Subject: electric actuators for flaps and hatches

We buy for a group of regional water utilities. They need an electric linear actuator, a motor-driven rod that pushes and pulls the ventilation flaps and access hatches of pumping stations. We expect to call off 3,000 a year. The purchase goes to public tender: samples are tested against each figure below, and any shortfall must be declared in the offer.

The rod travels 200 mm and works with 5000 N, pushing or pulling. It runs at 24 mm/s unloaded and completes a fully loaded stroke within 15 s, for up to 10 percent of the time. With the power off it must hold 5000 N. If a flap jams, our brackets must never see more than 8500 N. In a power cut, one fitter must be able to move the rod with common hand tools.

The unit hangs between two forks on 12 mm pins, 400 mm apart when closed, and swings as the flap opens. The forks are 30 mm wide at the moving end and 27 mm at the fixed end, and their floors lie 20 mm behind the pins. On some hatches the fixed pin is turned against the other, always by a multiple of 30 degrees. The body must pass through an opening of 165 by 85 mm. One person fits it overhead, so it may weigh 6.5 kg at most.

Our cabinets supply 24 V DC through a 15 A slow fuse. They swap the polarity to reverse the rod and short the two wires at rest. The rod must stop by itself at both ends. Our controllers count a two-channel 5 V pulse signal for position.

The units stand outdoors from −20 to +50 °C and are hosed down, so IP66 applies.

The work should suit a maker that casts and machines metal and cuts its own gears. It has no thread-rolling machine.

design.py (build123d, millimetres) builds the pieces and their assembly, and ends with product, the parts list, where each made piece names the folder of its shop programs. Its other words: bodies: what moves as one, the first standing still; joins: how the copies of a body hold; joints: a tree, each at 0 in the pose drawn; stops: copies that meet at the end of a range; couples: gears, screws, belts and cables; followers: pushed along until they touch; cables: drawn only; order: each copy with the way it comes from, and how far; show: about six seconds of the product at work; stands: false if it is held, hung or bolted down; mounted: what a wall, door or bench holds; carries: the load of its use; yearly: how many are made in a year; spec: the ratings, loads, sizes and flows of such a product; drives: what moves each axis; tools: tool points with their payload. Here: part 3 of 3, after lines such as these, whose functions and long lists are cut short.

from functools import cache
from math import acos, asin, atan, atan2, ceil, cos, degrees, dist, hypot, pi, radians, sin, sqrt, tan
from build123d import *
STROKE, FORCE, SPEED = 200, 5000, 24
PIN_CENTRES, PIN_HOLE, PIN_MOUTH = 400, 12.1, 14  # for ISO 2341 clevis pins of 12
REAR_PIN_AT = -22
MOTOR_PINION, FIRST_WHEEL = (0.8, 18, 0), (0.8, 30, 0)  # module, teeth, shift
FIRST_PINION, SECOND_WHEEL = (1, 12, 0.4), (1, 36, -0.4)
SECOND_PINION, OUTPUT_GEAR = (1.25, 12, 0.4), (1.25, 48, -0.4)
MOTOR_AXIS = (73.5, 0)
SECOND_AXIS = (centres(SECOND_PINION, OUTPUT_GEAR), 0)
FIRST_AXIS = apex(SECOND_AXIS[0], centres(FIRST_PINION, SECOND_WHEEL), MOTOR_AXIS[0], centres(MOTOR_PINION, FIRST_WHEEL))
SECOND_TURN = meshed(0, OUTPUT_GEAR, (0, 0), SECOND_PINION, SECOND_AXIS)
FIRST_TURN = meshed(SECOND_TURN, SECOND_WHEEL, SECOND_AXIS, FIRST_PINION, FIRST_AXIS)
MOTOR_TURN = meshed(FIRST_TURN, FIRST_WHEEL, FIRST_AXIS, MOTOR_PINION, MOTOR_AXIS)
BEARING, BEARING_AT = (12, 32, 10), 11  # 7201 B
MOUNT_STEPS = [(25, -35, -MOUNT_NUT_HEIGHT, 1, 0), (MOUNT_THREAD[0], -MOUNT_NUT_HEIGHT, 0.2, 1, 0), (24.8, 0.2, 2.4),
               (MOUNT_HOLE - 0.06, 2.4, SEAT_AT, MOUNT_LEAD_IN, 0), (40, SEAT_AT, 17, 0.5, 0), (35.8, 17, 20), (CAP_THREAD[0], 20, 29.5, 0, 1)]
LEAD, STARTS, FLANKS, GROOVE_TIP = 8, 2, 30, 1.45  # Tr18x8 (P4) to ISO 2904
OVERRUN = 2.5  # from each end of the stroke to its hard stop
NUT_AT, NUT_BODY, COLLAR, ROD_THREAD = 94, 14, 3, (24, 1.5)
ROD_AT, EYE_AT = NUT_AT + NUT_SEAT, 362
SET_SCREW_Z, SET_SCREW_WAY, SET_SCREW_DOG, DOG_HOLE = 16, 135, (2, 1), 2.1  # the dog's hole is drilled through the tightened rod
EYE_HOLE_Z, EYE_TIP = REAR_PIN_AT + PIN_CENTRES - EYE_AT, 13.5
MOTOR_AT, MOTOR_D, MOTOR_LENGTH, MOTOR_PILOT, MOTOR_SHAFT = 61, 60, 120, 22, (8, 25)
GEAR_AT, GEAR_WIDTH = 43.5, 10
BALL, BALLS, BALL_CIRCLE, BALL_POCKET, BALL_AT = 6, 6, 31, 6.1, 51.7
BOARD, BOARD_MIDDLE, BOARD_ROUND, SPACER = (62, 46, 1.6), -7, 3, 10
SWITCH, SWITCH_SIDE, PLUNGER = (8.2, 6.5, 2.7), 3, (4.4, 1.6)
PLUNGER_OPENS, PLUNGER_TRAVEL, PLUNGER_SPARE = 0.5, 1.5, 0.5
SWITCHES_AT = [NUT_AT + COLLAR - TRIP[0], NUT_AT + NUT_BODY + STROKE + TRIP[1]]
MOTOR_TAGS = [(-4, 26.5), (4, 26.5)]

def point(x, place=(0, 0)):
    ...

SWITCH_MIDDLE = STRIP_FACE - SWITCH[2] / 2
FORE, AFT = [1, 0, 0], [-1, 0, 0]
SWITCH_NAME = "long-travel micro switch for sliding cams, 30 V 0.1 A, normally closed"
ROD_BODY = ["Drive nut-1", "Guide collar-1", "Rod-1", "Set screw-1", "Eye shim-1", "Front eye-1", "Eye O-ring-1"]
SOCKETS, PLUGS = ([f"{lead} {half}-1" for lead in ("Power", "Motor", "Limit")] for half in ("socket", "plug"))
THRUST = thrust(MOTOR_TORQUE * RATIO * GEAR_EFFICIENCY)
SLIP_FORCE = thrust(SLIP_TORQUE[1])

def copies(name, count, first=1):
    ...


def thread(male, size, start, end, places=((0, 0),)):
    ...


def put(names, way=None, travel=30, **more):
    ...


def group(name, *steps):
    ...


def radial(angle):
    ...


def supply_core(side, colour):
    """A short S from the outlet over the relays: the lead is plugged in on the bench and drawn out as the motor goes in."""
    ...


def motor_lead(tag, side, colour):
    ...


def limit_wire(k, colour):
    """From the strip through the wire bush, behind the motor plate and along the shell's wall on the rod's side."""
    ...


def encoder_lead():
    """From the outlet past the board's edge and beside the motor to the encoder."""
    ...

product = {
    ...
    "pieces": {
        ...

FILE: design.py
        "Limit switch": {"bought": SWITCH_NAME, "material": "PBT-GF30", "finish": "black plastic", "grams": 0.3},
        "Switch plunger": {"bought": SWITCH_NAME, "material": "PA6", "finish": "red plastic", "grams": 0.01},
        "Power socket": {"bought": "board connector XT30UPB-M 15 A", "material": "PA6", "finish": "yellow plastic", "grams": 1},
        "Power plug": {"bought": "cable connector XT30U-F 15 A", "material": "PA6", "finish": "yellow plastic", "grams": 1},
        "Motor socket": {"bought": "board connector XT30UPB-F 15 A", "material": "PA6", "finish": "yellow plastic", "grams": 1},
        "Motor plug": {"bought": "cable connector XT30U-M 15 A", "material": "PA6", "finish": "yellow plastic", "grams": 1},
        "Limit socket": {"bought": "board connector JST B3B-PH", "material": "PA6", "finish": "white plastic", "grams": 0.2},
        "Limit plug": {"bought": "cable connector JST PHR-3", "material": "PA6", "finish": "white plastic", "grams": 0.2},
        "Encoder plug": {"bought": "cable connector JST ZHR-4", "material": "PA6", "finish": "white plastic", "grams": 0.1},
        "Spacer": {"bought": "hexagon spacer M3x10, male and female", "material": "brass", "finish": "brass", "grams": 2,
                   "threads": thread(True, 3, 0, -6) + thread(False, 3, SPACER, SPACER - 7)},
        "End washer": {"bought": "heavy hardened washer DIN 6340 6.4x17x3", "material": "steel C45", "finish": "blackened steel", "grams": 4.6},
        "Support washer": {"bought": "hardened support washer DIN 988 SS 12x18x1.2", "material": "spring steel", "finish": "steel", "grams": 1.3},
        "Stop washer": {"bought": "ISO7089 M10"},
        "Port washer": {"bought": "NYLON M5"},
        "Bonded seal": {"bought": "bonded sealing washer M5 5.7x9x1, self-centring, stainless ring with NBR lip", "material": "stainless steel 316",
                        "finish": "stainless steel", "grams": 0.2},
        "Cover screw": {"bought": "ISO4762 M5x20", "finish": "stainless steel"},
        "Cap screw": {"bought": "ISO4762 M5x20", "finish": "stainless steel"},
        "Port screw": {"bought": "ISO4762 M5x8", "finish": "stainless steel"},
        "Tube screw": {"bought": "ISO7380 M5x20"},
        "Motor screw": {"bought": "ISO4762 M5x12"},
        "End screw": {"bought": "ISO7380 M6x12"},
        "Plate screw": {"bought": "ISO7380 M4x12"},
        "Board screw": {"bought": "ISO4762 M3x6"},
        "Encoder screw": {"bought": "ISO4762 M3x6"},
        "Set screw": {"bought": "dog-point set screw ISO 4028 M3x4", "material": "steel", "finish": "blackened steel", "grams": 0.15, "threads": thread(True, 3, 0, -3)},
        "Dowel": {"bought": "ISO2338 4x40"},
        "Brake pin": {"bought": "slotted spring pin ISO 8752 5x26", "material": "spring steel", "finish": "blackened steel", "grams": 2.5},
        "Pinion pin": {"bought": "slotted spring pin ISO 8752 3x12", "material": "spring steel", "finish": "blackened steel", "grams": 0.4},
        "Wire bush": {"bought": "nylon insulating bush 4x3.2x8", "material": "PA6", "finish": "white plastic", "grams": 0.04},
        "Mount O-ring": {"bought": "ORING 27x2"},
        "Eye O-ring": {"bought": "ORING 22x1.5"},
        "Plug O-ring": {"bought": "ORING 8x1.5"},
        "Outlet O-ring": {"bought": "ORING 12x2"},
    },
    "bodies": {
        "frame": ["Housing-1"],
        "rod": ROD_BODY,
        # The output gear slips on overload, and the clutch hub has 12 degrees of lost motion either way and the brake spring 6; all turn with the screw
        "screw": ["Lead screw-1", "Lock nut-1", *copies("Bearing inner ring", 2), "Support washer-1", "Stop washer-1", "Buffer-1",
                  "Stop sleeve-1", "Tip guide-1", "End washer-1", "End screw-1", "Brake hub-1", "Brake pin-1", "Brake spring-1",
                  "Clutch hub-1", "Encoder magnet-1", "Output gear-1", *copies("Clutch ball", BALLS), "Pressure plate-1", *copies("Disc spring", 2), "Clutch nut-1"],
        "second shaft": ["Second pinion shaft-1", "Second gear-1", "Key-2"],
        "first shaft": ["First pinion shaft-1", "First gear-1", "Key-1"],
        "rotor": ["Motor rotor-1", "Motor pinion-1", "Pinion pin-1"],
        "inner plunger": ["Switch plunger-1"],
        "outer plunger": ["Switch plunger-2"],
    },
    "joins": [
        ["Front eye-1", "Rod-1", "glue"],
        ["Rod-1", "Drive nut-1", "glue"],
        ["Set screw-1", "Rod-1", "glue"],
        ["End screw-1", "Lead screw-1", "glue"],
        ["Bearing cap-1", "Rear mount-1", "glue"],
        *[[dowel, "Housing-1", "press"] for dowel in copies("Dowel", 2)],
        *[[bush, "Motor plate-1", "press"] for bush in copies("Bush", 2)],
        *[[bush, "Rear cover-1", "press"] for bush in copies("Bush", 2, 3)],
        *[[ring, "Lead screw-1", "press"] for ring in copies("Bearing inner ring", 2)],
        ["Rod bush-1", "Front cap-1", "press"],
        ["Wire bush-1", "Housing-1", "glue"],
        ["First gear-1", "First pinion shaft-1", "press"],
        ["Second gear-1", "Second pinion shaft-1", "press"],
        ["Brake pin-1", "Lead screw-1", "press"],
        ["Brake pin-1", "Brake hub-1", "press"],
        ["Pinion pin-1", "Motor rotor-1", "press"],
        ["Pinion pin-1", "Motor pinion-1", "press"],
        ["Encoder magnet-1", "Clutch hub-1", "glue"],
        ["Power strain relief-1", "Power cable-1", "overmould"],
        ["Signal strain relief-1", "Signal cable-1", "overmould"],
        ["Power strain relief-1", "Housing-1", "snap"],
        ["Signal strain relief-1", "Housing-1", "snap"],
        *[[switch, "Switch strip-1", "solder"] for switch in copies("Limit switch", 2)],
        *[[socket, "Relay board-1", "solder"] for socket in SOCKETS],
        # The plugs hold by their contacts and pull off by hand
        *[[plug, socket, "press"] for plug, socket in zip(PLUGS, SOCKETS)],
        ["Encoder plug-1", "Hall encoder-1", "press"],
    ],
    # The switches open at 0 and 200 and the rod coasts about 1; the range runs on to the hard stops. The rear mount is indexed at assembly.
    "joints": [
        {"name": "stroke", "type": "slide", "on": "frame", "moves": "rod", "at": point(ROD_AT), "axis": FORE, "range": [-OVERRUN, STROKE + OVERRUN]},
        {"name": "screw", "type": "hinge", "on": "frame", "moves": "screw", "at": point(BEARING_AT + BEARING[2]), "axis": FORE},
        {"name": "second shaft", "type": "hinge", "on": "frame", "moves": "second shaft", "at": point(GEAR_AT, SECOND_AXIS), "axis": FORE},
        {"name": "first shaft", "type": "hinge", "on": "frame", "moves": "first shaft", "at": point(GEAR_AT, FIRST_AXIS), "axis": FORE},
        {"name": "rotor", "type": "hinge", "on": "frame", "moves": "rotor", "at": point(MOTOR_AT, MOTOR_AXIS), "axis": FORE},
        {"name": "inner limit", "type": "slide", "on": "frame", "moves": "inner plunger", "at": point(SWITCHES_AT[0], (SWITCH_MIDDLE, SWITCH_SIDE)),
         "axis": [0, 0, 1], "range": [-PLUNGER_OPENS, PLUNGER_TRAVEL + PLUNGER_SPARE - PLUNGER_OPENS]},
        {"name": "outer limit", "type": "slide", "on": "frame", "moves": "outer plunger", "at": point(SWITCHES_AT[1], (SWITCH_MIDDLE, SWITCH_SIDE)),
         "axis": [0, 0, 1], "range": [0, PLUNGER_TRAVEL + PLUNGER_SPARE]},
    ],
    "stops": [
        {"joint": "stroke", "at": -OVERRUN, "between": ["Drive nut-1", "Brake hub-1"]},
        {"joint": "stroke", "at": STROKE + OVERRUN, "between": ["Drive nut-1", "Stop washer-1"]},
    ],
    # The rotor drives the stroke; the train is listed from the stroke back to the rotor
    "couples": [
        {"follows": "screw", "drive": "stroke", "ratio": -360 / LEAD, "between": ["Lead screw-1", "Drive nut-1"], "starts": STARTS},
        {"follows": "second shaft", "drive": "screw", "ratio": -OUTPUT_GEAR[1] / SECOND_PINION[1], "between": ["Second pinion shaft-1", "Output gear-1"]},
        {"follows": "first shaft", "drive": "second shaft", "ratio": -SECOND_WHEEL[1] / FIRST_PINION[1], "between": ["First pinion shaft-1", "Second gear-1"]},
        {"follows": "rotor", "drive": "first shaft", "ratio": -FIRST_WHEEL[1] / MOTOR_PINION[1], "between": ["Motor pinion-1", "First gear-1"]},
    ],
    "followers": [
        {"joint": "inner limit", "between": ["Switch plunger-1", "Guide collar-1"], "toward": -1},
        {"joint": "outer limit", "between": ["Switch plunger-2", "Guide collar-1"], "toward": -1},
    ],
    # Idle: 3600 rpm / 20 x 8 mm = 24 mm/s. At 5000 N: 11.6 Nm at the screw; 0.67 Nm, 11.4 A and 2500 rpm at the motor; 17 mm/s.
    # The motor's rating gives 5440 N, and still 5030 N at a friction of 0.12. A start at 0.15 takes 13.8 Nm, which the clutch holds.
    # The clutch slips at 6220 to 6510 N and 14 A. Run in to a friction of 0.07 it passes 7400 N, which pins and brackets must bear.
    "drives": [{"joint": "stroke", "by": ["Motor-1", "Motor rotor-1"], "rated": FORCE, "peak": SLIP_FORCE, "speed": SPEED, "brake": True}],
    "tools": [{"on": "Front eye-1", "at": point(REAR_PIN_AT + PIN_CENTRES), "payload_kg": 500}],
    # Rail 24 V (18 to 30), on and off, 11.4 A loaded at 10 % duty; a start draws up to 34 A, and under 22 A after 20 ms. Power cable to J1, male.
    # The outside reversing controller holds the 15 A slow fuse and the stop button. At rest or on a stop its two changeover relays cut the supply
    # and short the cable, so K1 and K2 drop out and the rod stands within about 1 mm; with the cable merely opened it coasts about 10 mm.
    # Motor: two 14 AWG leads from J2, female, fed by inrush relay K1 (out) or K2 (in): 16 A, 30 A for 4 s, 80 A making.
    # With both at rest the motor brakes through R1, 0.47 ohm, with 20 A at most.
    # Limit switches: three wires from the strip to J3. Each carries one relay's 12 V coil, 38 mA, behind R2 and one of two opposed diodes; F1, 0.1 A, guards the common wire.
    # Rail 5 V, 20 mA: from the outside controller through the signal cable to the Hall encoder. The load brake is mechanical and has no lead.
    "cables": [
        supply_core(1, "red"), supply_core(-1, "black"),
        motor_lead(MOTOR_TAGS[1], 1, "red"), motor_lead(MOTOR_TAGS[0], -1, "black"),
        *[limit_wire(k, colour) for k, colour in enumerate(("yellow", "black", "blue"))],
        encoder_lead(),
    ],
    "order": [
        put("Housing-1"),
        group("strip", put("Switch strip-1"), *[put([f"Limit switch-{k}", f"Switch plunger-{k}"], radial(180), 10) for k in (1, 2)]),
        group("tube", put("Outer tube-1"), put("@strip", AFT, 280)),
        put("Tube gasket-1", FORE, 170),
        put("@tube", FORE, 270),
        put("Brake sleeve-1", AFT, 50),
        put(copies("Tube screw", 4), AFT, 60),
        put(copies("Dowel", 2), AFT, 40),

        put("Wire bush-1", AFT, 40),
        group("board", put("Relay board-1"), put(SOCKETS, FORE)),
        group("plate", put("Motor plate-1"), put(copies("Bush", 2), AFT, 10), put("Hall encoder-1", FORE), put(copies("Encoder screw", 2), FORE)),
        # Each strain relief is moulded on its cable, not slid on
        group("power lead", put("Power cable-1"), put("Power strain relief-1", FORE, 130), put("Outlet O-ring-1", FORE, 130)),
        group("signal lead", put("Signal cable-1"), put("Signal strain relief-1", FORE, 130), put("Outlet O-ring-2", FORE, 130)),
        # All plugs are mated in front of the housing. Both leads go in tail first, just ahead of the motor, and are drawn home by their tails.
        put("@power lead", AFT, 310),
        put("@signal lead", AFT, 310),
        # The motor is pinned on its own, held by its shaft, with a V anvil under the pinion's hub: no force passes through its bearings.
        group("motor", put(["Motor rotor-1", "Motor-1"]), put("Motor pinion-1", AFT), put("Pinion pin-1", radial(MOTOR_TURN + 90), 40)),
        group("motor unit",
              put("@motor"), put("@plate", AFT, 60), put(copies("Motor screw", 2), AFT, 60),
              put(copies("Spacer", 4), FORE), put("@board", FORE), put(copies("Board screw", 4), FORE),
              put(PLUGS, FORE), put("Encoder plug-1", FORE)),
        put("@motor unit", AFT, 190),
        put(copies("Plate screw", 2), AFT, 60),
        group("eye", put("Front eye-1"), put("Eye shim-1", AFT), put("Eye O-ring-1", AFT)),
        group("tip stop", put("Stop sleeve-1"), put("Buffer-1", AFT)),
        group("spindle",
              put("Lead screw-1"), put("Brake hub-1", AFT, 90), put("Brake pin-1", radial(90)),
              put("Drive nut-1", FORE, 256, lead=LEAD, at=point(NUT_AT)), put("Guide collar-1", FORE, 260),
              put("Stop washer-1", FORE), put("@tip stop", FORE), put("Tip guide-1", FORE),
              put("End washer-1", FORE), put("End screw-1", FORE), put("Rod-1", FORE, 250), put("Set screw-1", radial(SET_SCREW_WAY), 10),
              put("@eye", FORE)),
        put("@spindle", FORE, 350, aside={"Switch plunger-2": [0, 0, PLUNGER_TRAVEL]}),
        put("Brake spring-1", AFT, 80),  # wound down by its tangs as it goes in
        group("clutch",
              put("Clutch hub-1"), put("Encoder magnet-1", FORE), put("Output gear-1", AFT), put(copies("Clutch ball", BALLS), AFT), put("Pressure plate-1", AFT),
              put("Disc spring-1", AFT), put("Disc spring-2", AFT), put("Clutch nut-1", AFT)),
        put("@clutch", AFT, 80),
        group("first stage", put("First pinion shaft-1"), put("Key-1", radial(FIRST_TURN), 10), put("First gear-1", FORE)),
        put("@first stage", AFT, 60),
        group("second stage", put("Second pinion shaft-1"), put("Key-2", radial(SECOND_TURN), 10), put("Second gear-1", AFT)),
        put("@second stage", AFT, 60),
        put("Support washer-1", AFT, 40),
        put("Bearing cap-1", AFT, 40),
        put(["Bearing outer ring-2", "Bearing inner ring-2"], AFT),
        put(["Bearing outer ring-1", "Bearing inner ring-1"], AFT),
        # The drive nut is wound onto its inner stop by the pinion's socket first: the stop holds the screw for the lock nut, and spares the brake's tang.
        put("Lock nut-1", AFT),
        put("Rear mount-1", AFT),
        put("Mount O-ring-1", AFT, 50),
        group("cover", put("Rear cover-1"), put(copies("Bush", 2, 3), FORE), put("Cover gasket-1", FORE)),
        put("@cover", AFT, 80),
        put(copies("Bonded seal", 6), AFT, 50),
        put(copies("Cover screw", 6), AFT, 50),
        put("Mount nut-1", AFT, 40),
        group("plug", put("Drive plug-1"), put("Plug O-ring-1", FORE, 10)),
        put("@plug", AFT),
        group("cap", put("Front cap-1"), put("Wiper-1", AFT), put("Rod bush-1", AFT), put("Tube gasket-2", AFT)),
        put("@cap", FORE, 60),
        put(copies("Cap screw", 4), FORE, 60),
        put("Port washer-1", FORE),
        put("Port screw-1", FORE),
    ],
    "stands": False,  # it hangs between its two pins
    "mounted": ["Rear mount-1"],  # it swings on its pin
    "carries": [{"on": ["Front eye-1"], "newtons": FORCE, "way": AFT}],
    "show": [{"move": {"stroke": STROKE}, "seconds": 3, "steady": True}, {"move": {"stroke": 0}, "seconds": 3, "steady": True}],
    "spec": {
        "size": [PIN_CENTRES + EYE_TIP + REAR_PIN_AT - MOUNT_STEPS[0][1], 148, 76],
        "grams": 5600,
        "volts": 24, "watts": 264, "ip": 66,
        "loads": [{"on": "Front eye-1", "newtons": FORCE, "way": way, "at": point(REAR_PIN_AT + PIN_CENTRES)} for way in (FORE, AFT)],
        "work": [{"drive": "stroke", "by": "motor", "out": "stroke", "travel": STROKE, "newtons": FORCE, "rated": THRUST}],
    },
}
